We keep getting asked by cell builders for a six-axis robot arm that they can fit into their own machine-tending cells, in front of a machining centre. The big makers' arms with this reach cost them too much. I want 10 kg, gripper included, at 1.86 m to the wrist centre. The base should turn at least 150° each way and do half a turn at full load in 2 s, all day over two shifts. Parts have to come back to the same place within ±0.1 mm. It'll live in coolant mist and chips, but nobody hoses it down. If somebody drives it into the end of its travel, I want to replace something cheap, not half the arm.

It comes on a low stand that is anchored to the floor and takes no more than 0.7 by 1.2 m. The top has to carry the system 16 hole grid at 50 mm, because that's what their fixtures use. The lot should weigh under 280 kg so their hoists can place it. The tool face is ISO 9409-1-40-4-M6. Their cabinet supplies 230 V three-phase motor power, 24 V and air at 6 bar. We show it with a 1.6 kg aluminium valve body, 180 long, with a 66 mm barrel and 140 mm flanges. It mustn't drop that when the air fails.

We'll build about 100 a year, and each may cost us €18,000 without the cabinet. In house we have turning, milling, grinding and gear cutting, sheet work, welding, printers for plastic and paint. Around us are foundries for sand, investment and die casting, a forge, moulders for plastic and rubber, extruders, stampers and heat treaters. Motors and gearboxes we buy.

---

**Ten kilos at full stretch**

Reach comes first. I put axis 2 150 mm ahead of axis 1, make the lower arm and the forearm 840 each, and set the forearm 235 off the elbow axis. Stretched out, that is 150 + 840 + √(235² + 840²) = 1,862 mm to the wrist centre.

At the tool face the payload alone asks 10 × 9.81 × 1.81 = 178 N m of axis 2. With the arm's own weight I estimate 690 to 740 N m, so the links cost far more than the load does. A balancer would relieve the motor, but it adds mass and one more thing to service. Instead I keep everything beyond axis 2 light. Brackets, elbow housing and wrist body are cast in A356-T6. Base, turret plate and shoulder housing are ductile iron, because weight close to axis 1 costs almost no torque.

The lower arm could be one long casting. It would need a large pattern and core, and every other reach would need new ones. At 100 a year and this price I use a seamless S355 tube, 121 × 5, welded to two turned flanges and bolted between short brackets. Its section modulus is 50,700 mm³, so the 1,960 N m peak of axis 2 gives 39 MPa. Strength doesn't size it; stiffness does. An aluminium tube of the same section would bend three times as far. The forearm carries less, so it is 6061 tube, 83 outside and 59 inside. That wall takes M5 threads directly in its ends.

**Six drives**

A planetary gearbox with 3 arcmin of play would let the flange move 1.7 mm at full reach. So axes 1 to 3 get cycloidal reducers and axes 4 to 6 strain wave units, whose own bearings carry the joints; axis 5 also has a ball bearing on its far side.

- Axis 1: a 7.2 N m motor through 119:1 at 80% gives 685 N m. At 150°/s with 0.4 s ramps, an estimated 140 kg m² asks 140 × 6.54 = 916 N m during the ramps. The peak is 2,050 and the reducer is rated 980.
- Axis 2: 9.55 × 121 × 0.8 = 924 N m, but the reducer's 784 is the limit.
- Axis 3: 3.8 × 105 × 0.8 = 319 N m, against about 220.
- Axis 4: 48 N m after the sealed unit's drag. Ten kilos at the grip centre ask 10 × 9.81 × 0.272 = 27.
- Axis 5: 34 N m, against about 28.
- Axis 6: 11 N m, so the load's centre may lie 0.11 m off the axis.

Driving the wrist by shafts from the elbow would take its motors off the end of the arm, but it needs nested shafts and bevel gears. The two small motors in the wrist weigh 1.8 kg and cost axis 2 about 30 N m. I accept that.

Twelve M10 screws hold the lower arm on reducer 2. At 33 kN each and a friction of 0.15 on a 66 mm radius they hold 3,900 N m, twice the peak.

**Fifteen lines through a turning base**

A motor on axis 1 would block the middle, and the harness would have to swing round the outside, where it snags. I stand the motor 89 mm aside. Its 21-tooth pinion drives a 68-tooth gear on a hollow reducer, and the lines rise through a steel tube of 40 mm bore.

They are bought as robot lines for ±360° of twist a metre, in bends of ten diameters. If I clamped them at the turret's top, only 161 mm would be free, and ±170° would be over 1,000° a metre. So the bundle leaves the tube in a bow of 100 mm radius and ends at a stay on the turret. With 510 mm free the twist is 170 / 0.51 = 333° a metre.

Seven lines, two of them the gripper's hoses from a valve on the elbow, pass through hollow axis 4, whose motor sits aside on a 25:40 belt. A rubber grip in the wrist ring takes their twist ahead of the plugs. That is 170 / 0.474 = 359° a metre, with nothing in hand; the hoses still need that rating. The hoses and the gripper's sensor lead cross axes 5 and 6 outside, in slack loops; whether these follow all ±360° of axis 6 is to be tested. Inside, only motor 6's two leads have to pass axis 5. They are flat, coil like a clock spring, and can be renewed from couplings under the side cover.

**The ends of travel**

Axes 1 to 3 end on S355 pins in bored sockets, with polyurethane sleeves. A pin holds its drive's peak torque but bends before the casting yields. At the elbow that is 16 to 24 kN against 31. One pin serves both ends of axis 1: lug and sleeve together take up about 9° each way, so the software limit is ±170°. Axis 2 goes 60° back, where motor 1 stands in the way, and 115° forward as delivered.

**Making a hundred a year**

Die-casting tools would never pay here, so the large housings are sand cast, with draft and machining stock on their seats. All seats on axis 1 in the turret plate are bored in one set-up. Round parts are turned; blocks are milled from 6061. Gears are hobbed and case-hardened 16MnCr5. The rear cover, the belt cover, the stays and the motor plate are laser-cut steel. The wrist hood, head cap, battery box and lead guides are printed in PA12, which needs no mould. Cover gaskets are 2 mm foam squeezed to 1.4.

The stand is a welded box of 8 mm plate with the 50 mm grid. The robot's four M16 foot bolts sit on a 300 square of that grid. Crosswise aluminium rails, up to 630 long under a 500 wide table, carry it. The four floor anchors stand on 526 × 695, so the working tilt of 2,320 N m pulls up to 2,320 / 2 × √(1 / 0.526² + 1 / 0.695²) = 2,770 N on one of them. An emergency stop pulls harder, which must be worked out before anchors are chosen.

The gripper is bought, with a 200 N closing spring. Milled fingers with rubber pads reach round the barrel.

**Building and servicing it**

Shoulder housing and turret plate are joined first; then reducer 1, the base and the cable tube go in from below. The arm is built outwards from there, and the wrist is assembled on the bench. The harness is pulled in before the wrist is bolted on. Grease enters each cycloidal reducer on its motor side and leaves by a plug on the output side. A gauge pin through two holes masters axes 1, 2, 3 and 5; keys in notches do axes 4 and 6.

**Against the brief**

- Reach: met, 1,862 mm against 1,860.
- Payload: to be tested. Axis 2 holds up to 740 of 784 N m, and reducer 1 is tilted with about 2,320 of 2,450. Both margins are thin and estimated, to be reworked from weighed parts; if one fails, its reducer must grow.
- Base travel: met, ±170° against ±150°.
- Half a turn in 2 s: to be tested. By calculation it takes 180 / 150 + 0.4 = 1.6 s, but motor 1 then runs at 2,975 rpm and is wound for 2,000. Its torque curve must show 916 / 119 / 0.8 = 9.6 N m there, or it needs a faster winding.
- Two shifts: to be tested, above all the twisting lines. Reducer life and the fatigue of the arm's welds have yet to be worked out.
- ±0.1 mm: to be tested. Play between pinion and gear alone is 0.16 / 68 / 36.75 × 1,962 = 0.13 mm at the flange, and a cycloidal reducer's usual 1 arcmin adds up to 0.57, so critical points must be approached from one side.
- Mist: not yet met at the elbow, elsewhere to be tested. The base's cable room is open to the air through the cable tube and the table's holes, so the backs of both connectors in it are potted once the harness is tested, and a bad contact there costs a whole insert. A bare lid would let mist into the battery box, so it closes on a foam gasket, and the box's floor is bedded in silicone on the rear cover. The elbow's belt cover lacks a gasket and must get one.
- Crash: to be tested on axes 1 to 3, not met on axes 4 to 6. The pin forces are hand sums, and the forearm's M5 joints must be checked after any crash. Axes 4 to 6 have only software limits: cheap stops must be added there.
- Stand: met, 630 × 1,055 mm over the lifting eye, within 700 × 1,200.
- Mass: met, an estimated 250 kg of 280.
- Grid: pitch and holes met, 16.3 mm at 50. Whether the fixtures' clamping bolts hold well in a top only 8 mm thick is to be tested; if not, it must be 12 mm, about 14 kg more.
- Tool face (four M6 on 40 mm), 230 V, 24 V and 6 bar: met. The encoders' 5 V is no further supply, since each servo amplifier in the cabinet feeds the encoder it reads.
- Part held without air: met at rest, where 100 N on each pad at a friction of 0.4 holds 80 N and the part weighs 16, so wet pads need only 0.08. In an emergency stop at full speed and reach it is to be tested; if it slips, the spring must be stronger.
- €18,000: not costed; quotes are yet to be had. The tube arm, sand castings, printed covers and wrist-mounted motors serve it.

Some points stay open. With a forward stop at 150°, axis 2 would set the elbow on the floor before it met the pin, and if the controller's Cartesian limits failed, the crash would cost an elbow and not a pin. Even from a stop at 125° a bending pin would let the arm go to 134°, where the elbow lies at 645 − 840 × cos 46° − 88 = −27 mm, in the floor. So the forward pin and the software limit end the travel at 115°. The arm meets the sleeve 2° later, and sleeve and pin give 11.5 mm on a lever of 89, another 7°. At 124° the elbow bracket, 88 mm round axis 3, is still 645 − 840 × cos 56° − 88 = 87 mm above the floor, for 35° less travel; elbow housing, forearm and wrist, which axis 3 can swing lower, still depend on the limits. The socket at 150° stays empty, for cells that need the travel; whoever moves the pin there has only the limits between elbow and floor. The buyer must be asked whether those limits are safety-rated. Reducer lengths and bolt circles must be confirmed with the supplier before patterns are made. Short rims on the large castings still need deburring by hand.

design.py (build123d, millimetres) builds the pieces and their assembly, and ends with product, the parts list, where each made piece names the folder of its shop programs. Its other words: bodies: what moves as one, the first standing still; joins: how the copies of a body hold; joints: a tree, each at 0 in the pose drawn; after: joints that move first; loose: taken away before the rest moves; couples: gears, screws, belts and cables; cables: drawn only; order: each copy with the way it comes from, and how far; show: about six seconds of the product at work; stands: false if it is held, hung or bolted down; mounted: what a wall, door or bench holds; yearly: how many are made in a year; spec: the ratings, loads, sizes and flows of such a product; drives: what moves each axis; tools: tool points with their payload; unit: two parts of one bought reducer or screw; tolerances: datums, sizes and fits that matter, by piece. Part 1 of 5:

FILE: design.py
"""Six-axis handling robot, 10 kg at 1.86 m, on its welding table, with gripper and workpiece."""
import functools
import math
from collections import namedtuple
from types import SimpleNamespace as Features

from build123d import *


# ---------------------------------------------------------------- axes and pose
SHOULDER_HEIGHT, SHOULDER_OFFSET = 455, 150
LOWER_ARM, ELBOW_OFFSET, FOREARM, FLANGE, GRIP = 840, 235, 840, 100, 272
LEAN, RISE, WRIST_PITCH, TOOL_ROLL = 46, 25, 58, 6  # lower arm back from upright, forearm above level, axes 5 and 6
SHOULDER = (-SHOULDER_OFFSET, SHOULDER_HEIGHT)

# ---------------------------------------------------------------- shop sizes
FIT, STOCK, DRAFT, LEAD = 0.04, 3, 1.5, 0.6  # play of a spigot, machining stock and draft of castings, lead-in
WIDE_FIT = 0.2  # play of spigots that dowels or the fitter set true
DOWEL_PLAY, DOWEL_TRAVEL = 0.02, 1  # room across and along the slot of a dowel that only sets an angle
EDGE_BREAK = 0.5  # on cut edges that a hand meets
END_FLOAT = 0.5  # room behind the outer ring of a floating bearing
PITCH = {2: 0.4, 3: 0.5, 4: 0.7, 5: 0.8, 6: 1, 8: 1.25, 10: 1.5, 12: 1.75, 16: 2}
TAP_DRILL = {2: 1.6, 3: 2.5, 4: 3.3, 5: 4.2, 6: 5, 8: 6.8, 10: 8.5, 12: 10.2}
CLEARANCE = {2: 2.2, 3: 3.4, 4: 4.5, 5: 5.5, 6: 6.6, 8: 9, 10: 11, 12: 13.5, 16: 18}
COUNTERBORE = {3: 6, 4: 8, 5: 10, 6: 11, 8: 15, 10: 18, 16: 36}
CAP_HEAD = {2: (3.8, 1.5), 3: (5.5, 2.5), 4: (7, 3), 5: (8.5, 4), 6: (10, 5), 8: (13, 6), 10: (16, 8), 12: (18, 10)}  # ISO 4762: head, socket
CORD, GROOVE_W, GROOVE_DEPTH = 2, 2.7, 1.5  # face seals
GASKET_T, GASKET_ROOM = 2, 1.4  # cover gaskets of self-adhesive closed-cell NBR foam, squeezed by 30%
GRIP_OVERSIZE = 0.6  # of a rubber strain-relief insert in its bore
OUTPUT_WASHER = (10.5, 20, 2)  # ISO 7089 M10, hardened to 300 HV
DRAIN, DRAIN_PITCH, DRAIN_PLUG_L = 12, 1.5, 10  # grease outlets, for plugs DIN 906 M12 x 1.5
ZERO_PIN = 6  # the gauge pin that masters axes 1 to 3

# ---------------------------------------------------------------- stand
GRID, GRID_HOLE = 50, 16.3  # welding table, system 16
TABLE_W, TABLE_L, TABLE_H, TABLE_T = 500, 1000, 100, 8
TABLE_SHIFT = GRID / 2  # middle of the table from axis 1, in x and y
RIB_Y, RIB_TAB, TAB_PLAY = 150, 50, 0.2
RAIL, RAIL_Y, UPPER_RAIL, LOWER_RAIL, RAIL_X = 45, 430, 570, 630, 5  # 45 series, slot 10
RAIL_LIP, RAIL_FLOOR, TABLE_FOOT_W = 5, 10, 60
RAIL_BOLTS, RAIL_PAIR, SLOT_PLATE = 400, 40, (80, 12.6, 4)  # two pairs of bolts in each rail, each pair on a steel plate
GUSSET, GUSSET_W, GUSSET_T, GUSSET_X = 86, 43, 8, 263
TABLE_TOP = 2 * RAIL + TABLE_H

# ---------------------------------------------------------------- base and axis 1
FOOT, FOOT_T, FOOT_BOLTS, FOOT_WAIST = 360, 20, 300, 332
DRUM_D, DRUM_H = 300, 196
BOX_X, BOX_W, BOX_H = 219, 220, 192
DECK = (102, 122)  # underside, seat of the reducer
DECK_WEB_TOP = DECK[1] - 4  # of the web between the deck and the drum
CONNECTOR_AT, CONNECTOR_SEAT, CONNECTOR_SIZE = (174, 121), -105, (70, 100)
SIGNAL_AT, SIGNAL_CUTOUT, AIR_INLET_AT = (40, 85), (35, 60), (-30, 55)  # on the rear cover; the cut-out is that of a size 10B panel housing
COVER_T, COVER_SIZE, COVER_Z, HATCH, REAR_GASKET = 4, (196, 168), 98, (156, 124), (168, 136)
BATTERY_BOX, BATTERY_AT, BATTERY_WALL = (92, 108, 29), (-63, 163), 3
BOARD, BOARD_T, BOARD_Z = (76, 80), 1.6, 10
PLATE_D, PLATE_STEP_D, PLATE_Z = 320, 296, (199, 225, 240)
REDUCER_1_SEAT, REDUCER_1_PILOTS, TURRET_HUB_D = 182, (210, 168), 256  # pilots of case and output
MODULE, PINION_TEETH, GEAR_TEETH, BACKLASH, GEAR_Z, GEAR_W = 2, 21, 68, 0.08, 201, 15
MOTOR_1_R, MOTOR_1_SWING = MODULE * (PINION_TEETH + GEAR_TEETH) / 2, -12  # it stands to the near side, out of the lower arm's way
CABLE_TUBE_D, CABLE_TUBE_BORE, CABLE_TUBE_FLANGE_T, BUSH_BORE = 48, 40, 4, 36
BUSH_L, BUSH_OVERSIZE, BUSH_ROOM = 12, 0.08, (CABLE_TUBE_D + 4, 5)  # shank of the tube's bushes, and the turret's room round the upper one
BARB, BARB_L, BARB_LEAD, BARB_PLAY, BARB_GROOVE = 0.3, 3, 2, 0.2, (0.5, 4)  # on each bush; depth and width of its groove in the tube
GEAR_BEARING, TUBE_SEAL = (60, 78, 10), (48, 62, 8)  # 6812 and lip seal
GEAR_ROOM_Z, PINION_ROOM = 219, 50
PEDESTAL_H, SPACER_SPIGOT = 55, 58
LUG_ANGLE, LUG_R, LUG_W, LUG_UNDER, LUG_TOP = 154, 185, 26, 211, 259
LUG_LEAN, LUG_ROUND = 26, 3  # its tip leans back from the lower arm, which the forward stop of axis 2 brings to rest short of it
LUG_EYE_D, LUG_EYE_AT = 10, (159, 243)

# ---------------------------------------------------------------- harness over axis 1: from a clamp on the axis up the cable tube, and over a wide bow to the turret's stay
STUD, CLAMP_HEIGHT, CLAMP_BORE, CLAMP_W = 10, 27, 38, 14
TWIST_L, AXIS_CLAMP_Z, TWIST_SLEEVE_D = 510, 72, 34  # free length between the two clamps, the lower one's height, and the loose sleeve
BOW_Z, BOW_R, BOW_FALL = 255, 100, 30  # where the bow begins, its radius, and the slope of the straight behind it
FALL_L = TWIST_L + CLAMP_W - (BOW_Z - AXIS_CLAMP_Z) - BOW_R * math.radians(90 + BOW_FALL)
RECESS_DEPTH, RECESS_PLAY = 2, 0.4  # the seats that locate the clamp block and the turret's stay

# ---------------------------------------------------------------- harness over axis 2: it turns back between two clamps on the stay, and flexes only from there to the root bracket
HORN_L, HORN_RISE, TURN_BACK_R = 100, 56, 45  # the stay's raised tip, and the bend that never moves
LOOP_R, LOOP_FALL = 90, 15  # bends of the loop, and the slope at which it leaves the stay
LAY, LAY_STEPS = 45, range(240, 440, 50)  # in the arm tube the bundle winds half a turn, which brings the lines of motor 3 to their side

# ---------------------------------------------------------------- end stops of axes 1 to 3: soft steel pins in bored sockets, with polyurethane sleeves
Pin = namedtuple("Pin", "foot neck height")
STOP_D, STOP_SOCKET, STOP_NECK_L, STOP_FILLET, STOP_BOSS_D = 22, 40, 14, 1.5, 44
STOP_PIN, ELBOW_PIN = Pin(28, STOP_D, 42), Pin(26, 17, 30)  # axes 1 and 2, axis 3
WELL_D, WELL_1, WELL_2 = 31, 12, 8  # room to bend in above the sockets of axes 1 and 2; its depth sets the lever
BUFFER_D, BUFFER_WALL, BUFFER_H = 32, 5.5, 28
STOP_1_R, STOP_2_R, STOP_3_R, STOP_3_ANGLE = 180, 134, 120, 127.5
STOP_2_ANGLES = (-19, -105, -71)  # back, forward at 115 degrees, and an empty socket for cells that need 150

# ---------------------------------------------------------------- shoulder and lower arm
SHOULDER_D, SHOULDER_Y = 314, (-31, 83)
MOTOR_FLANGE_D, MOTOR_FLANGE_T, MOTOR_FLANGE_H, MOTOR_FLANGE_PILOT = 288, 10, 54, 246
REDUCER_2_SEAT, ROOT_Y = 40, (86, 122)
ARM_Y, ARM_D, ARM_WALL = 115, 121, 5
ARM_ENDS = (212, 702)  # faces of the two brackets, from axis 2
ARM_FLANGE_D, ARM_FLANGE_T, ARM_NECK, ARM_SPIGOT, ARM_PCD = 166, 12, 20, 124, 148
BRACKET_W, BRACKET_Y, BRACKET_FLANGE_T, BRACKET_BLEND = 176, (-36, 14), 36, 5
BRACKET_FOOT = ARM_ENDS[1] - LOWER_ARM
SPACER_H = 42

# ---------------------------------------------------------------- elbow and forearm
ELBOW_Y, ELBOW_RING_D, ELBOW_RING = (-95, -60), 200, (174, 225)  # the ring's faces lie ahead of axis 3
REDUCER_4_SEAT, MOTOR_4_DROP, BELT_4_AT = 214, 70.2, 186
PLATE_T = 6  # both slotted motor plates
COLLAR_D, COLLAR = 160, (227, 262)
TUBE_D, TUBE_BORE, TUBE_PILOT, TUBE_SOCKET = 83, 59, 82, 4
BELT_PITCH, BELT_W, BELT_T, SMALL_TEETH, LARGE_TEETH = 5, 9, 1.7, 25, 40  # HTD 5M
PULLEY_HUB, PULLEY_FLANGE, PULLEY_W = 7.5, 9, 20.5  # where hub, flange and teeth end
TOOTH_DEPTH, GROOVE_R, TIP_R, FLANK = 2.2, 1.6, 0.5, 7  # HTD 5M groove

# ---------------------------------------------------------------- wrist and tool, from the wrist centre
WRIST_H, WRIST_W, FORK_GAP, FORK_THROAT = 96, 108, 84, -86
WRIST_BACK, WRIST_FLANGE_D, WRIST_FLANGE_T = -185, 124, 11
RING_D, RING_T, RING_SPIGOT, RING_PCD = 120, 12, 88, 100
TUBE_L = FOREARM + WRIST_BACK - RING_T - COLLAR[1] + 2 * TUBE_SOCKET
MOTOR_5_AT, BELT_5_Y = -125, -70
SHROUD_Y, SHROUD_T, SIDE_COVER_H = (-94, 40), 3, 20
GASKET_LAND = 2.5  # under the shroud's rim
HEAD_H, HEAD_W, HEAD_Z, HEAD_ROOM, HEAD_PLATE_T = 79, 76, (-30, 40), (46, 52), 10
FORK_BEARING, TRUNNION_SPIGOT = (55, 72, 9), 36  # 6811
SIDE_COVER_BACK, LEAD_ROOM_R, SIDE_GASKET_W, SIDE_SCREW_R = -182, 37, 4, 43.5
FLAT_LEAD, SPOOL_R, GUIDE_R = (1.6, 9), 16, 35  # motor 6's leads, and the hub and the wall between which they coil
FOREARM_GRIP, FOREARM_GRIP_SQUEEZE, WRIST_WAY = (56, 10), 1, 50
TOOL_D, TOOL_T, TOOL_BORE, TOOL_PCD = 50, 14, 25, 40  # ISO 9409-1-40-4-M6
ADAPTER_D, ADAPTER_T = 75, 12
GRIPPER, JAW_Y, JAW_STROKE, JAW_PINION = (46, 128, 70), (24, 44), 15, 10
JAW_SPARE = 2  # stroke that is left when the fingers grip
JAW_OPEN = JAW_STROKE - JAW_SPARE
FINGER_W, FINGER_T = 40, 10
PAD_W, PAD_T, PAD_SQUEEZE, PAD_ARC = 38, 2, 0.2, (-33, 43)
VALVE_D, VALVE_BORE, VALVE_L, VALVE_FLANGE_D, VALVE_FLANGE_T, VALVE_FILLET, VALVE_RAISED = 66, 50, 180, 140, 16, 5, 3

# ---------------------------------------------------------------- servo motors, catalogue sizes
Servo = namedtuple("Servo", "name frame pilot pcd screw flange body cap cap_w shaft reach key grams neck plugs", defaults=(0, -4))
SERVO = "AC servo motor {} with brake, encoder and shaft seal"
MOTOR_1 = Servo(SERVO.format("130 frame 1.5 kW 7.2 N m"), 130, 110, 145, 8, 12, 190, 37, 80, 22, 55, 6, 9800, neck=18)
MOTOR_2 = Servo(SERVO.format("130 frame 2 kW 9.55 N m"), 130, 110, 145, 8, 12, 150, 37, 80, 22, 55, 6, 8700)  # both wound for 2000 rpm, 3000 at most
MOTOR_3 = Servo(SERVO.format("110 frame 1.2 kW 3.8 N m"), 110, 95, 130, 8, 12, 145, 28, 80, 19, 45, 6, 5600)
MOTOR_5 = Servo(SERVO.format("60 frame 200 W 0.64 N m"), 60, 50, 70, 5, 7, 84, 18, 44, 14, 30, 5, 1200)
MOTOR_4 = MOTOR_5._replace(name=SERVO.format("60 frame 400 W 1.27 N m"), body=101, grams=1600, plugs=9)  # its plugs lie high, clear of the elbow bracket
MOTOR_6 = Servo(SERVO.format("40 frame 100 W 0.32 N m"), 40, 30, 46, 4, 5, 84, 16, 38, 8, 25, 3, 600)
FLAT_PLUG, FLAT_SPREAD, FLAT_OUTLET = (20, 13, 12), 7, 7.5  # power and encoder plug of the small motors, on the back of the cap


# ================================================================ drawing aids
WAYS = {"+X": Vector(1, 0, 0), "-X": Vector(-1, 0, 0), "+Y": Vector(0, 1, 0), "-Y": Vector(0, -1, 0), "+Z": Vector(0, 0, 1), "-Z": Vector(0, 0, -1)}
CUT, KEEP = Mode.SUBTRACT, Mode.INTERSECT


def spot(side, level, a=0, b=0):
    """A point on the face that looks toward side; a and b are its other two coordinates, in the order x, y, z."""
    return Vector({"X": (level, a, b), "Y": (a, level, b), "Z": (a, b, level)}[side[1]])


def facing(side, level, a=0, b=0):
    return Plane(spot(side, level, a, b), x_dir=(0, 1, 0) if side[1] == "X" else (1, 0, 0), z_dir=WAYS[side])


def polar(radius, angle, at=(0, 0)):
    return at[0] + radius * math.cos(math.radians(angle)), at[1] + radius * math.sin(math.radians(angle))


def bolt_circle(count, pcd, start=0, at=(0, 0)):
    return [polar(pcd / 2, start + 360 * k / count, at) for k in range(count)]


def four(width, height, at=(0, 0)):
    return [(at[0] + i * width / 2, at[1] + j * height / 2) for i, j in ((-1, -1), (1, -1), (1, 1), (-1, 1))]


def rect(a0, a1, b0, b1, r=0):
    return [(a0, b0, r), (a1, b0, r), (a1, b1, r), (a0, b1, r)]


def oblong(width, height, r=0, at=(0, 0)):
    return [(*corner, r) for corner in four(width, height, at)]


def disc(d, at=(0, 0)):
    return oblong(d, d, d / 2, at)


def turned(points, angle, at=(0, 0)):
    """An outline turned about its origin, which then lies at at."""
    return [(*polar(p[1], angle + 90, polar(p[0], angle, at)), *p[2:]) for p in points]


def corners(points):
    """For each corner (a, b), (a, b, radius) or (a, b, -chamfer): where the edge before ends, the middle of the arc, and where the next begins."""
    found = []
    for before, here, after in zip(points[-1:] + points[:-1], points, points[1:] + points[:1]):
        size, p = here[2] if len(here) > 2 else 0, Vector(here[:2])
        u, v = (Vector(before[:2]) - p).normalized(), (Vector(after[:2]) - p).normalized()
        half = math.radians(u.get_angle(v)) / 2
        back = size / math.tan(half) if size > 0 else -size
        middle = p + (u + v).normalized() * (size / math.sin(half) - size) if size > 0 else None
        found.append((p + u * back, middle, p + v * back))
    return found


def outline(points):
    """The sketch inside these corners."""
    clockwise = sum(p[0] * q[1] - q[0] * p[1] for p, q in zip(points, points[1:] + points[:1])) < 0
    turns = corners(points[::-1] if clockwise else points)
    with BuildSketch() as sketch:
        with BuildLine():
            for (start, middle, end), following in zip(turns, turns[1:] + turns[:1]):
                if middle is not None:
                    ThreePointArc(start, middle, end)
                elif (end - start).length > 1e-6:
                    Line(start, end)
                if (following[0] - end).length > 1e-6:
                    Line(end, following[0])
        make_face()
    return sketch.sketch


def pad(side, level, points, height, mode=Mode.ADD, taper=0, edge=0):
    """Extrudes an outline from level toward side. edge rounds the far rim, or chamfers it if negative."""
    plane = facing(side, level)
    flat = [(*tuple(plane.to_local_coords(spot(side, level, *p[:2])))[:2], *p[2:]) for p in points]
    solid = extrude(outline(flat), height, taper=taper, mode=Mode.PRIVATE).solid()
    rim = solid.faces().sort_by(Axis.Z)[-1].edges()
    if edge:
        solid = solid.fillet(edge, rim) if edge > 0 else solid.chamfer(-edge, None, rim)
    add(solid.moved(plane.location), mode=mode)


def spin(profile, side="+Z", at=(0, 0), mode=Mode.ADD):
    """Revolves a half section (radius, height toward side) about the axis through at."""
    plane = facing(side, 0, *at)
    revolve(plane * (Plane.XZ * outline(profile)), Axis(plane.origin, plane.z_dir), mode=mode)


# Machined features. Each is cut from one side; the machining programs read the same records.
Flat = namedtuple("Flat", "side level points height")  # all that stands above level inside the outline
Bore = namedtuple("Bore", "side level d depth at lead", defaults=((0, 0), 0))
Groove = namedtuple("Groove", "side level d at", defaults=((0, 0),))  # for an O-ring of bore d
Holes = namedtuple("Holes", "side level spots d depth blind thread pitch thread_depth sink_d sink reamed point lead", defaults=(False, 0, 0, 0, 0, 0, False, 140, 0))


def clear(side, level, spots, size, depth, sink=0):
    """Through holes for screws, counterbored by sink."""
    return Holes(side, level, spots, CLEARANCE[size], depth, sink_d=COUNTERBORE[size] if sink else 0, sink=sink)


def tapped(side, level, spots, size, depth, through=False, pitch=0):
    """Tapped holes; a blind one is drilled three pitches deeper."""
    drill, pitch = size - pitch if pitch else TAP_DRILL[size], pitch or PITCH[size]
    return Holes(side, level, spots, drill, depth + (0 if through else 3 * pitch), not through, size, pitch, depth)


def tooling(side, level, spots, depth, recess=14):
    """Recessed holes by which a casting is screwed to its fixture."""
    return Features(recess=Holes(side, level, spots, recess, 8, blind=True, point=118), way=Holes(side, level, spots, CLEARANCE[6], depth))


def dowelled(side, level, spots, d, depth, through=False):
    return Holes(side, level, spots, d, depth, blind=not through, reamed=True)


def dowel_slot(side, level, at, d, depth, mate=(0, 0)):
    """It points at its mate, a pilot or a second dowel, so that their distance is free."""
    angle, width = math.degrees(math.atan2(at[1] - mate[1], at[0] - mate[0])), d + DOWEL_PLAY
    return Flat(side, level - depth * sum(WAYS[side]), turned(oblong(d + DOWEL_TRAVEL, width, width / 2), angle, at), depth)


def on_washers(side, level, spots, depth):
    """Counterbores for the M10 screws and washers that hold a link on its reducer."""
    return Holes(side, level, spots, CLEARANCE[10], depth, sink_d=OUTPUT_WASHER[1] + 1, sink=13, lead=EDGE_BREAK)


def stop_socket(side, level, at, pin, well=0, seat=BUFFER_D + 2):
    """Seat of the buffer, and well, bore and screw thread of a stop pin."""
    return Features(seat=Bore(side, level + STOCK, seat, STOCK, at), **({"well": Bore(side, level, WELL_D, well, at)} if well else {}),
                    bore=Bore(side, level - well, pin.foot, STOP_SOCKET, at, LEAD), thread=tapped(side, level - well - STOP_SOCKET, [at], 4, 9.5))


def grease_outlet(side, level, at, depth, through=False):
    return Holes(side, level, [at], DRAIN - DRAIN_PITCH, depth, not through, DRAIN, DRAIN_PITCH, DRAIN_PLUG_L + 4, point=118)


def hole_section(h):
    steps = [(h.sink_d, h.sink)] * bool(h.sink) + [(h.thread, h.thread_depth)] * bool(h.thread)
    steps += [(h.d, h.depth)] * (h.depth > h.thread_depth) + [(h.d - 0.2, h.depth + 1)] * (h.reamed and h.blind)
    section, top = [(0, 0)], 0
    for d, depth in steps:
        section += [(d / 2, -top), (d / 2, -depth)]
        top = depth
    if h.lead:
        section[1:2] = [(steps[0][0] / 2 + h.lead, 0), (steps[0][0] / 2, -h.lead)]
    return section + [(0, -top - h.blind * steps[-1][0] / 2 / math.tan(math.radians(h.point / 2)))]


def machine(*features):
    """Cuts features, or named sets of them, into the piece that is being built."""
    for f in features:
        if isinstance(f, Features):
            machine(*vars(f).values())
        elif isinstance(f, Flat):
            pad(f.side, f.level, f.points, f.height, CUT)
        else:
            if isinstance(f, Bore):
                mouth = [(f.d / 2 + f.lead, 0)] * bool(f.lead) + [(f.d / 2, -f.lead)]
                section, spots = [(0, 0), *mouth, (f.d / 2, -f.depth), (0, -f.depth)], [f.at]
            elif isinstance(f, Groove):
                section, spots = rect((f.d + CORD - GROOVE_W) / 2, (f.d + CORD + GROOVE_W) / 2, -GROOVE_DEPTH, 0), [f.at]
            else:
                section, spots = hole_section(f), f.spots
            tool = revolve(Plane.XZ * outline(section), Axis.Z, mode=Mode.PRIVATE)
            with Locations(*[facing(f.side, f.level, *s) for s in spots]):
                add(tool, mode=CUT)


def face_at(piece, side, level):
    """The largest flat face that lies at this level."""
    plane = facing(side, level)
    return max((face for face in piece.faces().filter_by(plane) if abs(plane.to_local_coords(face.center()).Z) < 1e-3), key=lambda face: face.area)


def break_rim(part, side, level):
    chamfer(face_at(part, side, level).outer_wire().edges(), EDGE_BREAK)


def gear_outline(teeth):
    """Involute spur gear, 20 degrees, with a tooth on +x."""
    pitch_r, angle = MODULE * teeth / 2, math.radians(20)
    base_r, root_r, tip_r = pitch_r * math.cos(angle), pitch_r - 1.25 * MODULE, pitch_r + MODULE

    def half_tooth(r):
        roll = math.acos(min(base_r / r, 1))
        return math.degrees((math.pi * MODULE / 2 - BACKLASH) / (2 * pitch_r) + math.tan(angle) - angle - math.tan(roll) + roll)

    low = max(base_r, root_r)
    radii = [low + (tip_r - low) * k / 4 for k in range(5)]
    with BuildSketch() as sketch:
        with BuildLine():
            for k in range(teeth):
                middle = 360 * k / teeth
                for way in (-1, 1):
                    Spline([polar(r, middle + way * half_tooth(r)) for r in radii])
                    if low > root_r:
                        Line(polar(root_r, middle + way * half_tooth(low)), polar(low, middle + way * half_tooth(low)))
                CenterArc((0, 0), tip_r, middle - half_tooth(tip_r), 2 * half_tooth(tip_r))
                CenterArc((0, 0), root_r, middle + half_tooth(low), 360 / teeth - 2 * half_tooth(low))
        make_face()
    return sketch.sketch


# ---------------------------------------------------------------- bolt patterns that two pieces share
FOOT_HOLES = four(FOOT_BOLTS, FOOT_BOLTS)
RAIL_HOLES = [hole for pair in bolt_circle(2, RAIL_BOLTS) for hole in bolt_circle(2, RAIL_PAIR, at=pair)]
MOTOR_1_AT = polar(MOTOR_1_R, MOTOR_1_SWING)
COVER_HOLES = [(y, z) for y in (-88, 88) for z in (-72, 0)] + [(0, -72), (0, 72), (88, 72)]  # all clear of the battery box
CONNECTOR_HOLES, SIGNAL_HOLES = four(56, 90), four(32, 83)
BATTERY_HOLES, BATTERY_LEAD, LID_HOLES, BOARD_HOLES = [(-10, -44), (30, -10)], (15, -43), four(82, 98), four(68, 72)
CASE_1, OUTPUT_1, INPUT_1 = bolt_circle(8, 233, MOTOR_1_SWING + 25), bolt_circle(9, 142), bolt_circle(6, 80)  # the case screws lie clear of the pinion and of the neck screws
CABLE_TUBE_HOLES, SPACER_HOLES = bolt_circle(4, 64, 45), bolt_circle(6, 78, 30)
NECK_HOLES, NECK_DOWELS = [(-128, -14), (-127, 20), (-116, 54), (-54, -14), (-56, 14), (-48, 40)], [(-129, 3), (-47, 64)]
MOTOR_FLANGE_HOLES = bolt_circle(12, 270, 15)
CASE_2, OUTPUT_2 = bolt_circle(16, 208, 11.25), bolt_circle(12, 132, 15)
ARM_HOLES, ARM_DOWELS = bolt_circle(8, ARM_PCD, 22.5), bolt_circle(2, ARM_PCD, 90)
CASE_3 = bolt_circle(16, 147, 11.25)
OUTPUT_3_R, OUTPUT_3_TURN, OUTPUT_3_STEP = 46, 78, 30  # two groups of four, between the reducer's two crankshafts
OUTPUT_3 = [polar(OUTPUT_3_R, OUTPUT_3_TURN + half + OUTPUT_3_STEP * (k - 1.5)) for half in (0, 180) for k in range(4)]
OUTPUT_3_DOWEL = [polar(OUTPUT_3_R, OUTPUT_3_TURN + 90)]
CASE_4, RING_HOLES, TUBE_HOLES = bolt_circle(12, 132, 15), bolt_circle(8, RING_PCD, 22.5), bolt_circle(8, 71)
WRIST_HOLES = [polar(RING_PCD / 2, half + a) for half in (0, 180) for a in (30, 67.5, 112.5, 150)]  # wider apart at the wrist's top and bottom, to stay inside its walls
TUBE_DOWEL, RING_DOWEL = turned(TUBE_HOLES[:1], 22.5), turned(RING_HOLES[:1], -22.5)  # each between two screws
BELT_COVER_HOLES = [(x, y) for x in (22, -48) for y in (-43, 43)]
SOLENOID_X, SOLENOID_HOLES = 36, [(0, -24), (0, 24)]
STAY_X, STAY_Y, STAY_W, STAY_T, STAY_L = -37, 38, 28, 5, 165  # the harness stay on the belt cover
STAY_HOLES, BELT_WINDOW = [(-20, STAY_Y), (-8, STAY_Y)], (-27, -22)
CASE_5, OUTPUT_5, TRUNNION_HOLES = bolt_circle(8, 82, 22.5), bolt_circle(6, 26), bolt_circle(4, 45, 45)
MOTOR_PLATE_HOLES = four(80, 36)
SHROUD_HOLES = [(x, z) for x in (-40.5, 40.5) for z in (-164, -66)]
SIDE_COVER_HOLES = [(x, z) for z in (-171, -114, -57, 0) for x in (-SIDE_SCREW_R, SIDE_SCREW_R)] + [(0, SIDE_SCREW_R)]
LEAD_CLAMP, LEAD_CLAMP_REACH, GUIDE_HOLES = (-23, -38), 9.5, [(-3, -42), (19, -38)]  # screws in the far ear
COUPLINGS, COUPLING_HOLES = bolt_circle(2, 40, 180, (0, -80)), bolt_circle(2, 20)  # power and encoder of motor 6, on the far ear
WRIST_GLAND = (-15, -160)
IN_GLAND = {"near hose": (-2.1, -2.2), "far hose": (2.1, -2.2), "sensor": (0, 1.5)}
GRIPPED = {  # diameter of each line, and its place in the grip at the end of the forearm
    "power 6": (6, (COUPLINGS[0][0], 4)), "power 5": (6, (-FLAT_SPREAD, -2)), "encoder 5": (5, (FLAT_SPREAD, -2)), "encoder 6": (5, (COUPLINGS[1][0], 4)),
    **{name: (4, (x, WRIST_GLAND[0] + y)) for (name, (y, _)), x in zip(IN_GLAND.items(), (8, 14, 0))},
}
CASE_6, CASE_6_SHORT = ([bolt_circle(8, 71, 22.5)[k] for k in ks] for ks in ((0, 3, 4, 7), (1, 2, 5, 6)))  # into the head, into its plate
OUTPUT_6 = bolt_circle(8, 38, 22.5)
CAP_HOLES, SPOOL_HOLES = four(66, 50), bolt_circle(2, 45)
TOOL_HOLES, TOOL_DOWEL, GRIPPER_HOLES = bolt_circle(4, TOOL_PCD), [polar(TOOL_PCD / 2, 45)], four(33, 52)
FINGER_HOLES = [(0, GRIPPER[2] + z) for z in (9, 21)]


def shifted(spots, at):
    return [(a + at[0], b + at[1]) for a, b in spots]


# ================================================================ stand
def grid(length, width):
    """The hole grid of a table plate, row by row, to and fro."""
    xs, ys = ([(k + 0.5) * GRID - size / 2 for k in range(size // GRID)] for size in (length, width))
    return [(x, y) for row, y in enumerate(ys) for x in xs[::-1 if row % 2 else 1]]


def table_plate(points, holes=(), windows=()):
    with BuildPart() as part:
        with BuildSketch():
            add(outline(points))
            for window in windows:
                add(outline(window), mode=CUT)
            if holes:
                with Locations(*holes):
                    Circle(GRID_HOLE / 2, mode=CUT)
        extrude(amount=TABLE_T)
        chamfer(part.faces().filter_by(Plane.XY).edges(), EDGE_BREAK)
    return part.part


APRON = (-TABLE_H / 2, TABLE_H / 2 - TABLE_T)
INSIDE = TABLE_W / 2 - TABLE_T


def make_table_top():
    return table_plate(oblong(TABLE_W, TABLE_L, 2), grid(TABLE_W, TABLE_L))


def make_table_side():
    slots = [oblong(TABLE_T + TAB_PLAY, RIB_TAB + TAB_PLAY, at=(y, 0)) for y in (-RIB_Y, RIB_Y)]
    return table_plate(rect(-TABLE_L / 2, TABLE_L / 2, *APRON), grid(TABLE_L, TABLE_H), slots)


def make_table_end():
    return table_plate(rect(-INSIDE, INSIDE, *APRON), grid(TABLE_W, TABLE_H))


def make_table_rib():
    end = [(INSIDE, APRON[0]), (INSIDE, -RIB_TAB / 2), (TABLE_W / 2, -RIB_TAB / 2), (TABLE_W / 2, RIB_TAB / 2), (INSIDE, RIB_TAB / 2), (INSIDE, APRON[1])]
    windows = [oblong(100, 40, 20, (x, -4)) for x in (-150, 0, 150)]
    return table_plate(end + [(-x, y) for x, y in end[::-1]], windows=windows)


TABLE_FOOT_THREADS = tapped("+Z", TABLE_T, RAIL_HOLES, 8, TABLE_T, through=True)


def make_table_foot():
    with BuildPart() as part:
        add(table_plate(oblong(2 * INSIDE, TABLE_FOOT_W)))
        machine(TABLE_FOOT_THREADS)
    return part.part


RAIL_SIDE = [(RAIL / 2, -21), (RAIL / 2, -5), (RAIL / 2 - RAIL_LIP, -5), (RAIL / 2 - RAIL_LIP, -10), (13.5, -10), (RAIL_FLOOR, -6.5)]
RAIL_SECTION = [p for k in range(4) for p in turned(RAIL_SIDE + [(a, -b) for a, b in RAIL_SIDE[::-1]], 90 * k)]
RAIL_VOIDS = [four(7, 7, at) for at in four(32, 32)] + [bolt_circle(8, 14, 22.5)]
RAIL_SPOTS = shifted(RAIL_HOLES, (TABLE_SHIFT - RAIL_X, 0))
UPPER_RAIL_HOLES = clear("-Z", -RAIL / 2, RAIL_SPOTS, 8, RAIL)
LOWER_RAIL_HOLES = clear("-Z", -RAIL / 2, RAIL_SPOTS, 8, RAIL, sink=RAIL_LIP + 1)  # the heads pass the lips of the slot
SLOT_PLATE_HOLES = clear("+Z", SLOT_PLATE[2], bolt_circle(2, RAIL_PAIR), 8, SLOT_PLATE[2])


def rail(length, holes):
    with BuildPart() as part:
        pad("+X", -length / 2, RAIL_SECTION, length)
        for void in RAIL_VOIDS:
            pad("+X", -length / 2, void, length, CUT)
        machine(holes)
    return part.part


def make_upper_rail():
    return rail(UPPER_RAIL, UPPER_RAIL_HOLES)


def make_lower_rail():
    return rail(LOWER_RAIL, LOWER_RAIL_HOLES)


def make_slot_plate():  # spreads the pull of two table bolts over the floor of the slot
    with BuildPart() as part:
        pad("+Z", 0, oblong(*SLOT_PLATE[:2], 2), SLOT_PLATE[2])
        machine(SLOT_PLATE_HOLES)
    return part.part


GUSSET_HOLES = clear("+Y", GUSSET_T, [(0, RAIL / 2), (0, 1.5 * RAIL)], 8, GUSSET_T)
T_NUT_THREAD = tapped("+Z", 0, [(0, 0)], 8, 6, through=True)


def make_gusset():
    with BuildPart() as part:
        pad("+X", -GUSSET_W / 2, [(0, 0), (GUSSET, 0), (GUSSET, GUSSET_T), (GUSSET_T, GUSSET), (0, GUSSET)], GUSSET_W)
        pad("+Z", GUSSET_T, rect(4 - GUSSET_W / 2, GUSSET_W / 2 - 4, GUSSET_T, GUSSET + 5, 3), GUSSET, CUT)
        machine(GUSSET_HOLES, clear("+Z", GUSSET_T, [(0, 60)], 10, GUSSET_T))
    return part.part


def make_t_nut():
    with BuildPart() as part:
        pad("-Z", 0, oblong(20, 19), 6, edge=-2.5)
        machine(T_NUT_THREAD)
    return part.part


def make_eye_bolt():  # DIN 580 M12, long shank
    with BuildPart() as part:
        spin([(0, -24), (6, -24, -1), (6, 0), (15, 0), (15, 4), (9, 10), (0, 10)])
        with Locations(facing("-Y", 0, 0, 27.5)):
            Torus(21, 6)
    return part.part


# ================================================================ base and axis 1
STOP_1_AT, STOP_1_SEAT, STOP_1_BOSS = polar(STOP_1_R, LUG_ANGLE - 180), DRUM_H - STOCK, (134, 123)  # its boss hangs inside the box, with a nose for the screw
BASE_CLAMP, BASE_CLAMP_SEAT, EARTH_ANGLE = (128, 0), 75, -20
BLOCK_L, BLOCK_W, BLOCK_CORNER, BLOCK_HOLES = 60, 24, 5, [(-54, 0), (-76, 0)]  # the clamp block lies between two of the reducer's screws
BLOCK_AT, BLOCK_Z = (-CLAMP_HEIGHT - BLOCK_L / 2, 0), (AXIS_CLAMP_Z - BLOCK_W / 2, DECK[0] + RECESS_DEPTH)
BLOCK_REBATE = (14, 8)  # room for the cable tube's flange
BLOCK_SOLE_L, BLOCK_SOLE_AT = BLOCK_L - BLOCK_REBATE[0], (BLOCK_AT[0] - BLOCK_REBATE[0] / 2, 0)
EARTH_WASHER = (6.4, 11, 0.7)  # DIN 6798 A, drawn flat
ZERO_1, OUTPUT_SEAL = polar(140, 70), 60
SUMP_AT, SUMP_Z = (-10, 38), DECK[1] - 10  # where spent grease leaves the room under reducer 1
BASE = Features(
    sole=Flat("-Z", 0, rect(-190, 235, -190, 190), STOCK),
    deck_under=Bore("-Z", DECK[0] - STOCK, 184, STOCK),
    deck_top=Bore("+Z", DECK[1] + 2 + STOCK, 198, STOCK),
    seat=Bore("+Z", DECK[1] + 2, REDUCER_1_PILOTS[1], 2, lead=LEAD),
    tube_bore=Bore("+Z", DECK[1], CABLE_TUBE_D, DECK[1] - DECK[0]),
    reducer_holes=clear("-Z", DECK[0], OUTPUT_1, 12, DECK[1] - DECK[0]),
    tube_threads=tapped("-Z", DECK[0], CABLE_TUBE_HOLES, 4, 10),
    foot_holes=clear("+Z", FOOT_T, FOOT_HOLES, 16, FOOT_T, sink=2),
    stop=stop_socket("+Z", STOP_1_SEAT, STOP_1_AT, STOP_PIN, WELL_1),
    zero=dowelled("+Z", DRUM_H, [ZERO_1], ZERO_PIN, 12),
    seat_groove=Groove("+Z", DECK[1], 96),
    sump=Bore("+Z", DECK[1], 88, 3),
    sump_way=Holes("+Z", DECK[1] - 3, [SUMP_AT], 8, DECK[1] - 3 - SUMP_Z, blind=True),
    outlet=grease_outlet("+Y", DRUM_D / 2, (SUMP_AT[0], SUMP_Z), DRUM_D / 2 - SUMP_AT[1] + 6),
    tube_groove=Groove("-Z", DECK[0], 51),
    clamp_seat=Bore("-Z", BASE_CLAMP_SEAT - STOCK, 30, STOCK, BASE_CLAMP),
    clamp_thread=tapped("-Z", BASE_CLAMP_SEAT, [BASE_CLAMP], 8, 14),
    block_seat=Flat("-Z", BLOCK_Z[1], oblong(BLOCK_SOLE_L + RECESS_PLAY, BLOCK_W + RECESS_PLAY, BLOCK_CORNER, BLOCK_SOLE_AT), RECESS_DEPTH),
    block_threads=tapped("-Z", BLOCK_Z[1], BLOCK_HOLES, 6, 11),
    earth_thread=tapped("-Z", DECK[0], [polar(68, EARTH_ANGLE)], 6, 11),
    cover_seat=Flat("+X", BOX_X, oblong(COVER_SIZE[0] + 4, COVER_SIZE[1] + 4, 10, (0, COVER_Z)), 8),
    gasket_bed=Flat("+X", BOX_X - GASKET_ROOM, oblong(REAR_GASKET[0] + 1, REAR_GASKET[1] + 1, 18, (0, COVER_Z)), GASKET_ROOM),
    connector_seat=Flat("-Y", CONNECTOR_SEAT, oblong(CONNECTOR_SIZE[0] + 4, CONNECTOR_SIZE[1] + 4, 8, CONNECTOR_AT), 8),
    cover_threads=tapped("+X", BOX_X, shifted(COVER_HOLES, (0, COVER_Z)), 4, 15, through=True),
    connector_threads=tapped("-Y", CONNECTOR_SEAT, shifted(CONNECTOR_HOLES, CONNECTOR_AT), 4, 14)._replace(point=118),
)
BASE_WINDOWS = Features(  # formed by the core
    hatch=Flat("+X", BOX_X - 18, oblong(*HATCH, 12, (0, COVER_Z)), 26),
    connector_window=Flat("-Y", CONNECTOR_SEAT + 14, oblong(46, 68, 8, CONNECTOR_AT), 22),
)


def base_room():
    """The hollow under the deck and in the connector box."""
    with BuildPart() as part:
        pad("+Z", -STOCK, rect(60, BOX_X - 8, 9 - BOX_W / 2, BOX_W / 2 - 9, 16), BOX_H - 9, taper=DRAFT, edge=5)
        spin([(0, DECK[0] + 4), (DRUM_D / 2 - 3, DECK[0] + 4, 6), (DRUM_D / 2, DRUM_H), (0, DRUM_H)], mode=CUT)
        spin([(0, -STOCK), (DRUM_D / 2 - 6, -STOCK), (DRUM_D / 2 - 9, DECK[0] + 4, 8), (0, DECK[0] + 4)])
        pad("-Z", DECK[0] + 6, disc(24, BASE_CLAMP), DECK[0] + 6 - BASE_CLAMP_SEAT + STOCK, CUT, taper=3)
        pad("-Z", SUMP_Z, rect(SUMP_AT[0] - 12, SUMP_AT[0] + 12, 70, DRUM_D / 2), 11, CUT, taper=10)
    return part.part


def foot_outline():
    """A square whose free sides are drawn in between the bolt ears."""
    ear, waist = FOOT / 2 + 1, FOOT_WAIST / 2 + 1
    side = [(ear, -122, 50), (waist, -80, 90), (waist, 80, 90), (ear, 122, 50), (ear, ear, 30)]
    return side[-1:] + [p for angle in (90, 180, 270) for p in turned(side, angle)]


@functools.cache
def base_casting():
    r = DRUM_D / 2
    with BuildPart() as part:
        spin([(0, -STOCK), (r + 2.5, -STOCK), (r - 2, DRUM_H, 2), (0, DRUM_H)])
        pad("+Z", -STOCK, rect(60, BOX_X + 6, -BOX_W / 2 - 2, BOX_W / 2 + 2, 12), BOX_H + STOCK, taper=1.2, edge=4)
        fillet(part.edges(Select.NEW), 2.5)
        pad("+Z", -STOCK, foot_outline(), FOOT_T + STOCK, taper=2, edge=3)
        fillet(part.edges(Select.NEW).filter_by_position(Axis.Z, 0, BOX_H), 8)
        pad("+Z", BOX_H - 6, disc(BUFFER_D + 1, STOP_1_AT), STOP_1_SEAT + STOCK - BOX_H + 6, taper=2)
        add(base_room(), mode=CUT)
        spin([(0, DECK_WEB_TOP), (r - 12, DECK_WEB_TOP, 8), (r - 10, DRUM_H), (0, DRUM_H)], mode=CUT)
        spin([(0, DECK[0] - STOCK), (85, DECK[0] - STOCK), (100, DECK[0] + 6), (106, DECK[1] - 6), (93, DECK[1] + 2 + STOCK), (0, DECK[1] + 2 + STOCK)])
        pad("+Z", SUMP_Z, rect(SUMP_AT[0] - 12, SUMP_AT[0] + 12, 70, r - 5), 11, taper=10)  # rib round the grease outlet
        pad("+Z", DECK[1] - 6, disc(18, ZERO_1), DRUM_H - DECK[1] + 6, taper=DRAFT)
        pad("+Z", DECK[0] - STOCK, disc(CABLE_TUBE_D - 5), 30, CUT, taper=2)
        machine(BASE_WINDOWS)
        for d, end, edge in zip((STOP_BOSS_D + 3, 24), STOP_1_BOSS, (6, 3)):
            pad("-Z", BOX_H - 8, disc(d, STOP_1_AT), BOX_H - 8 - end, taper=3, edge=edge)
    return part.part


def make_base():
    with BuildPart() as part:
        add(base_casting())
        machine(BASE)
    return part.part


BATTERY_ON_COVER, SIGNAL_ON_COVER, AIR_ON_COVER = shifted((BATTERY_AT, SIGNAL_AT, AIR_INLET_AT), (0, -COVER_Z))
REAR_COVER = Features(
    holes=clear("+Z", COVER_T, COVER_HOLES, 4, COVER_T),
    lead=Holes("+Z", COVER_T, shifted([BATTERY_LEAD], BATTERY_ON_COVER), 12, COVER_T),
    threads=tapped("+Z", COVER_T, shifted(BATTERY_HOLES, BATTERY_ON_COVER) + shifted(SIGNAL_HOLES, SIGNAL_ON_COVER), 4, COVER_T, through=True),
    signal_window=Flat("+Z", 0, oblong(*SIGNAL_CUTOUT, 3, SIGNAL_ON_COVER), COVER_T),
    air_thread=tapped("+Z", COVER_T, [AIR_ON_COVER], 12, COVER_T, through=True, pitch=1),
)


def make_rear_cover():
    with BuildPart() as part:
        pad("+Z", 0, oblong(*COVER_SIZE, 8), COVER_T)
        machine(REAR_COVER)
    return part.part


def gasket(outside, window):
    with BuildPart() as part:
        pad("+Z", 0, outside, GASKET_T)
        pad("+Z", 0, window, GASKET_T, CUT)
    return part.part


def make_rear_gasket():
    return gasket(oblong(*REAR_GASKET, 18), oblong(*HATCH, 12))


BATTERY_CASE = Features(
    holes=clear("+Z", BATTERY_WALL, BATTERY_HOLES, 4, BATTERY_WALL),
    lead=Holes("+Z", BATTERY_WALL, [BATTERY_LEAD], 15.5, BATTERY_WALL),
    lid_pilots=Holes("+Z", BATTERY_BOX[2], LID_HOLES, 2.3, 10),
    board_pilots=Holes("+Z", BOARD_Z, BOARD_HOLES, 2.3, BOARD_Z - 1),
)
LID_SCREWS = Holes("+Z", BATTERY_WALL, LID_HOLES, 3.2, BATTERY_WALL)
LID_GASKET_HOLES = Holes("+Z", GASKET_T, LID_HOLES, 5.2, GASKET_T)  # the lid's collars stand in them, and limit the squeeze

BOARD_SCREWS = Holes("+Z", BOARD_T, BOARD_HOLES, 3.2, BOARD_T)
CELL_HOLDERS, HOLDER_PEGS = [(-25, 28), (-25, 8)], [(2.8, 6), (49.2, -6)]  # Keystone 2460, AA


def make_battery_box():
    width, height, depth = BATTERY_BOX
    with BuildPart() as part:
        pad("+Z", 0, oblong(width, height, 4), depth)
        pad("+Z", BATTERY_WALL, oblong(width - 2 * BATTERY_WALL, height - 2 * BATTERY_WALL, 2), depth, CUT)
        for at in LID_HOLES:
            pad("+Z", 0, oblong(9, 9, 3, at), depth)
        for at in BOARD_HOLES:
            pad("+Z", 0, disc(7, at), BOARD_Z)
        machine(BATTERY_CASE)
    return part.part


def make_lid_gasket():
    with BuildPart() as part:
        add(gasket(oblong(BATTERY_BOX[0] - 2, BATTERY_BOX[1] - 2, 3), oblong(BATTERY_BOX[0] - 10, BATTERY_BOX[1] - 10, 14)))
        machine(LID_GASKET_HOLES)
    return part.part


def make_battery_lid():
    with BuildPart() as part:
        pad("+Z", 0, oblong(*BATTERY_BOX[:2], 4), BATTERY_WALL, edge=-1)
        add(Pos(0, 0, GASKET_ROOM - GASKET_T) * make_lid_gasket(), mode=CUT)  # bed of the gasket
        machine(LID_SCREWS)
    return part.part


def make_battery_board():
    with BuildPart() as part:
        pad("+Z", 0, oblong(*BOARD), BOARD_T)
        machine(BOARD_SCREWS, *[Holes("+Z", BOARD_T, shifted(HOLDER_PEGS, at), 2.6, BOARD_T) for at in CELL_HOLDERS])
    return part.part


CONNECTOR_SCREWS = clear("+Z", 5, CONNECTOR_HOLES, 4, 5)
HOOD_SIZE, HOOD_Z = (66, 80), (36, 92)
HOOD_GLAND, HOOD_ENTRY = (18, 68), 21  # M32 gland, for the one cable of all six motors and brakes
HOOD_THREADS = tapped("+Z", HOOD_Z[0], [(0, -45), (0, 45)], 6, 14)
HOOD_SCREWS = clear("+Z", HOOD_Z[0] + 20, HOOD_THREADS.spots, 6, 20)


def make_connector_housing():
    with BuildPart() as part:
        pad("+Z", 0, oblong(*CONNECTOR_SIZE, 6), 5)
        pad("+Z", 0, oblong(*HOOD_SIZE, 6), HOOD_Z[0])
        pad("+Z", 12, oblong(16, 104, 7), HOOD_Z[0] - 12)
        for y in (-24, 24):
            pad("+Z", 14, oblong(HOOD_SIZE[0] + 8, 10, 3, (0, y)), HOOD_Z[0] - 14)
            pad("+X", -HOOD_SIZE[0] / 2 - 8, disc(7, (y, 24)), HOOD_SIZE[0] + 16)  # latch pins
        pad("+Z", HOOD_Z[0] - 6, oblong(HOOD_SIZE[0] + 5, HOOD_SIZE[1] - 22, 2), 6)
        pad("+Z", 0, oblong(46, 68, 4), 14, CUT)
        machine(CONNECTOR_SCREWS, HOOD_THREADS)
    return part.part


def make_connector_hood():
    with BuildPart() as part:
        pad("+Z", HOOD_Z[0], oblong(HOOD_SIZE[0], HOOD_SIZE[1] - 2, 6), HOOD_Z[1] - HOOD_Z[0], edge=4)
        pad("+Z", HOOD_Z[0], oblong(HOOD_SIZE[0] + 6, HOOD_SIZE[1] + 6, 8), 10)
        pad("+Z", HOOD_Z[0], oblong(16, 104, 7), 20)
        pad("+X", HOOD_SIZE[0] / 2, bolt_circle(6, 41, at=HOOD_GLAND), 8)
        pad("+X", HOOD_SIZE[0] / 2, disc(34, HOOD_GLAND), 26, edge=5)
        pad("+X", 0, disc(HOOD_ENTRY, HOOD_GLAND), 60, CUT)
        pad("+Z", HOOD_Z[0], oblong(58, 70, 4), 52, CUT)
        machine(HOOD_SCREWS)
    return part.part


SIGNAL_SCREWS, SIGNAL_INSERT = clear("+Z", 4, SIGNAL_HOLES, 4, 4), 10


def make_signal_connector():  # size 10B; its hood belongs to the cabinet's cable
    with BuildPart() as part:
        pad("+Z", 0, oblong(43, 93, 5), 4)
        pad("+Z", 0, oblong(43, 73, 5), 29)
        pad("+Z", 0, oblong(*SIGNAL_CUTOUT, 3), SIGNAL_INSERT, CUT)
        pad("-Z", 29, oblong(*SIGNAL_CUTOUT, 3), 6, CUT)
        machine(SIGNAL_SCREWS)
    return part.part


AIR_INLET_L = 14


def make_air_inlet():
    with BuildPart() as part:
        spin([(3, -AIR_INLET_L), (6, -AIR_INLET_L, -0.6), (6, 12, -1), (3, 12)])
        pad("+Z", 0, bolt_circle(6, 19), 5)
        machine(Bore("+Z", 5, 6, 5))
    return part.part


CABLE_TUBE_L, SEAL_LEAD, SEAL_LEAD_ANGLE = PLATE_Z[2] - DECK[0] - 0.5, 1.75, 20  # lead-in for the seal's lip, to DIN 3760
CABLE_TUBE_SCREWS = clear("-Z", -CABLE_TUBE_FLANGE_T, CABLE_TUBE_HOLES, 4, CABLE_TUBE_FLANGE_T)
BARB_GROOVE_D, BARB_GROOVE_AT = CABLE_TUBE_BORE + 2 * BARB_GROOVE[0], BUSH_L - BARB_L - BARB_PLAY  # from each end
BARB_GROOVES = [Bore(side, level, BARB_GROOVE_D, BARB_GROOVE[1]) for side, level in (("+Z", CABLE_TUBE_L - BARB_GROOVE_AT), ("-Z", BARB_GROOVE_AT - CABLE_TUBE_FLANGE_T))]


def cable_tube_section(stock=0):
    bore, r, foot = CABLE_TUBE_BORE / 2, (CABLE_TUBE_D - FIT) / 2, -CABLE_TUBE_FLANGE_T
    cone = (SEAL_LEAD + stock) / math.tan(math.radians(SEAL_LEAD_ANGLE))
    return [(bore, foot, -0.5), (38, foot, -0.5), (38, 0, -0.5), (r + stock, 0), (r + stock, CABLE_TUBE_L - cone), (r - SEAL_LEAD, CABLE_TUBE_L), (bore, CABLE_TUBE_L, -0.5)]


def make_cable_tube():
    with BuildPart() as part:
        spin(cable_tube_section())
        machine(CABLE_TUBE_SCREWS, *BARB_GROOVES)
    return part.part


BUSH_R, BARB_R = (CABLE_TUBE_BORE + BUSH_OVERSIZE) / 2, CABLE_TUBE_BORE / 2 + BARB
BUSH_SECTION = [(BUSH_BORE / 2, -BUSH_L, -0.8), (BARB_R - LEAD, -BUSH_L), (BARB_R, BARB_LEAD - BUSH_L), (BARB_R, BARB_L - BUSH_L), (BUSH_R, BARB_L - BUSH_L),
                (BUSH_R, 0), (21.5, 0), (21.5, 3), (BUSH_BORE / 2, 3, 3)]


def make_tube_bush():  # a bell mouth in each end of the cable tube keeps the harness off the steel
    with BuildPart() as part:
        spin(BUSH_SECTION)
    return part.part


BLOCK_OUTLINE, BLOCK_SOLE = oblong(BLOCK_L, BLOCK_W, BLOCK_CORNER, BLOCK_AT), oblong(BLOCK_SOLE_L, BLOCK_W, BLOCK_CORNER, BLOCK_SOLE_AT)
BLOCK_STEP = BLOCK_Z[1] - BLOCK_REBATE[1]
CLAMP_BLOCK = Features(
    holes=clear("-Z", BLOCK_Z[0], BLOCK_HOLES, 6, BLOCK_Z[1] - BLOCK_Z[0], sink=8),
    clamp_thread=tapped("+X", -CLAMP_HEIGHT, [(0, AXIS_CLAMP_Z)], 8, 12),
)


def make_clamp_block():  # hangs under the deck, and holds the harness's fixed end on axis 1
    with BuildPart() as part:
        pad("+Z", BLOCK_Z[0], BLOCK_OUTLINE, BLOCK_STEP - BLOCK_Z[0])
        pad("+Z", BLOCK_STEP, BLOCK_SOLE, BLOCK_REBATE[1], edge=-LEAD)
        machine(CLAMP_BLOCK)
    return part.part


GEAR_HUB = (GEAR_ROOM_Z - GEAR_Z, GEAR_ROOM_Z - GEAR_Z + GEAR_BEARING[2])
GEAR_PILOT = 92
CENTRE_GEAR_SCREWS = clear("+Z", GEAR_W, INPUT_1, 5, GEAR_W - 2, sink=6)


def centre_gear_section(stock=0):
    tip, hub, pilot = MODULE * (GEAR_TEETH + 2) / 2, GEAR_BEARING[0] / 2 + 0.005 + stock, GEAR_PILOT / 2 - stock
    return [(26, 2), (pilot, 2), (pilot, 0, -0.5), (tip, 0), (tip, GEAR_W), (32.5, GEAR_W, -1), (32.5, GEAR_HUB[0]), (hub, GEAR_HUB[0]), (hub, GEAR_HUB[1], -LEAD), (26, GEAR_HUB[1], -0.5)]


def make_centre_gear():
    with BuildPart() as part:
        extrude(gear_outline(GEAR_TEETH), GEAR_W)
        pad("+Z", 0, disc(100), GEAR_W, CUT)
        spin([(min(p[0], 55), *p[1:]) for p in centre_gear_section()])
        machine(CENTRE_GEAR_SCREWS)
    return part.part


PINION_Z, PINION_W, PINION_L, PINION_SLEEVE = GEAR_Z - 1, GEAR_W + 2, 80, 36
PINION_SEAT = PLATE_Z[2] + PEDESTAL_H - MOTOR_1.reach - PINION_Z  # the motor shaft's end
PINION_KEYWAY = MOTOR_1.shaft / 2 + 2.8
PINION_SECTION = [(0, 0), (MODULE * (PINION_TEETH + 2) / 2, 0), (MODULE * (PINION_TEETH + 2) / 2, PINION_W), (15, PINION_W), (15, 34), (PINION_SLEEVE / 2, 34),
                  (PINION_SLEEVE / 2, PINION_L, -1), (0, PINION_L)]
PINION = Features(
    bore=Bore("+Z", PINION_L, MOTOR_1.shaft, PINION_L - PINION_SEAT, lead=LEAD),
    screw=clear("-Z", 0, [(0, 0)], 6, PINION_SEAT, sink=7),
    relief=Holes("+X", PINION_SLEEVE / 2, [(0, PINION_SEAT + 5)], 8, 9),  # run-out of the keyway
)


def make_pinion():
    with BuildPart() as part:
        extrude(gear_outline(PINION_TEETH), PINION_W)
        spin([(0, PINION_W)] + PINION_SECTION[3:])
        pad("+Z", PINION_SEAT + 5, rect(0, PINION_KEYWAY, -MOTOR_1.key / 2, MOTOR_1.key / 2), PINION_L, CUT)
        machine(PINION)
    return part.part


TURRET_STAY_HOLES, TURRET_NIPPLE = [(0, 105), (0, 125)], (22, 68)
TURRET_STAY_TOE, TURRET_STAY_Y, TURRET_STAY_CORNER = -12, (93, 137), 5  # its foot
TURRET_STAY_X, TURRET_STAY_Z = CLAMP_HEIGHT + STAY_T, PLATE_Z[2] - RECESS_DEPTH  # its back and its sole
SEAL_Z, LEDGE_SLOTS = GEAR_ROOM_Z + GEAR_BEARING[2] + 1, (180, 270)
TURRET = Features(
    seat=Bore("-Z", REDUCER_1_SEAT - STOCK, TURRET_HUB_D + 16, STOCK),
    pilot=Bore("-Z", REDUCER_1_SEAT, REDUCER_1_PILOTS[0], 16, lead=LEAD),
    gear_room=Bore("-Z", REDUCER_1_SEAT + 16, 150, GEAR_ROOM_Z - REDUCER_1_SEAT - 16),
    bearing=Bore("-Z", GEAR_ROOM_Z, GEAR_BEARING[1] + FIT / 2, GEAR_BEARING[2] + END_FLOAT, lead=LEAD),  # the outer ring floats: the reducer's input locates the gear
    relief=Bore("-Z", GEAR_ROOM_Z + GEAR_BEARING[2], 72, 1),
    seal=Bore("-Z", SEAL_Z, TUBE_SEAL[1], TUBE_SEAL[2], lead=LEAD),
    seal_shoulder=Bore("-Z", SEAL_Z + TUBE_SEAL[2], CABLE_TUBE_D + 4, PLATE_Z[2] - SEAL_Z - TUBE_SEAL[2]),
    groove=Groove("-Z", REDUCER_1_SEAT, 214),
    case_threads=tapped("-Z", REDUCER_1_SEAT, CASE_1, 10, 19),
    outer_neck_holes=clear("-Z", REDUCER_1_SEAT, NECK_HOLES[:3], 10, PLATE_Z[2] - REDUCER_1_SEAT, sink=48),
    inner_neck_holes=clear("-Z", GEAR_ROOM_Z, NECK_HOLES[3:], 10, PLATE_Z[2] - GEAR_ROOM_Z, sink=11),
    tooling=tooling("+Z", PLATE_Z[2], [polar(138, a) for a in (50, 120, 230, 310)], PLATE_Z[2] - PLATE_Z[0]),
    top=Bore("+Z", LUG_TOP + 1, PLATE_STEP_D + 4, LUG_TOP + 1 - PLATE_Z[2]),
    motor_pilot=Bore("+Z", PLATE_Z[2], SPACER_SPIGOT, 4, MOTOR_1_AT, LEAD),
    pinion_room=Bore("+Z", PLATE_Z[2] - 4, PINION_ROOM, 39, MOTOR_1_AT),
    neck_grooves=Features(**{f"screw_{k}": Groove("+Z", PLATE_Z[2], 14, hole) for k, hole in enumerate(NECK_HOLES[3:])}),
    pedestal_threads=tapped("+Z", PLATE_Z[2], shifted(SPACER_HOLES, MOTOR_1_AT), 6, 13),
    dowels=dowelled("+Z", PLATE_Z[2], NECK_DOWELS, 8, 10),
    stay_seat=Flat("+Z", TURRET_STAY_Z, rect(TURRET_STAY_TOE - RECESS_PLAY / 2, TURRET_STAY_X + 1, TURRET_STAY_Y[0] - RECESS_PLAY / 2, TURRET_STAY_Y[1] + RECESS_PLAY / 2, TURRET_STAY_CORNER), RECESS_DEPTH),
    stay_threads=tapped("+Z", TURRET_STAY_Z, TURRET_STAY_HOLES, 5, 11),
    nipple_thread=tapped("+Z", PLATE_Z[2], [TURRET_NIPPLE], 6, PLATE_Z[2] - GEAR_ROOM_Z, through=True),
    zero=dowelled("+Z", PLATE_Z[2], [ZERO_1], ZERO_PIN, PLATE_Z[2] - PLATE_Z[0], through=True),
    under_lug=Flat("-Z", LUG_UNDER, turned(rect(PLATE_D / 2 + 1, LUG_R + 12, -LUG_W, LUG_W, 9), LUG_ANGLE), LUG_UNDER - PLATE_Z[0] + 1),
    slots=Features(**{f"at_{a}": Flat("+Z", PLATE_Z[1] - 4, turned(oblong(7, 36, 3.5, (PLATE_STEP_D / 2 + 5, 0)), a), 8) for a in LEDGE_SLOTS}),
)
LUG_EYE = Holes("+Y", LUG_W / 2, [LUG_EYE_AT], LUG_EYE_D, LUG_W)
LUG_CLEAR = 8  # degrees to each side of the lug, where the break of the top edge ends
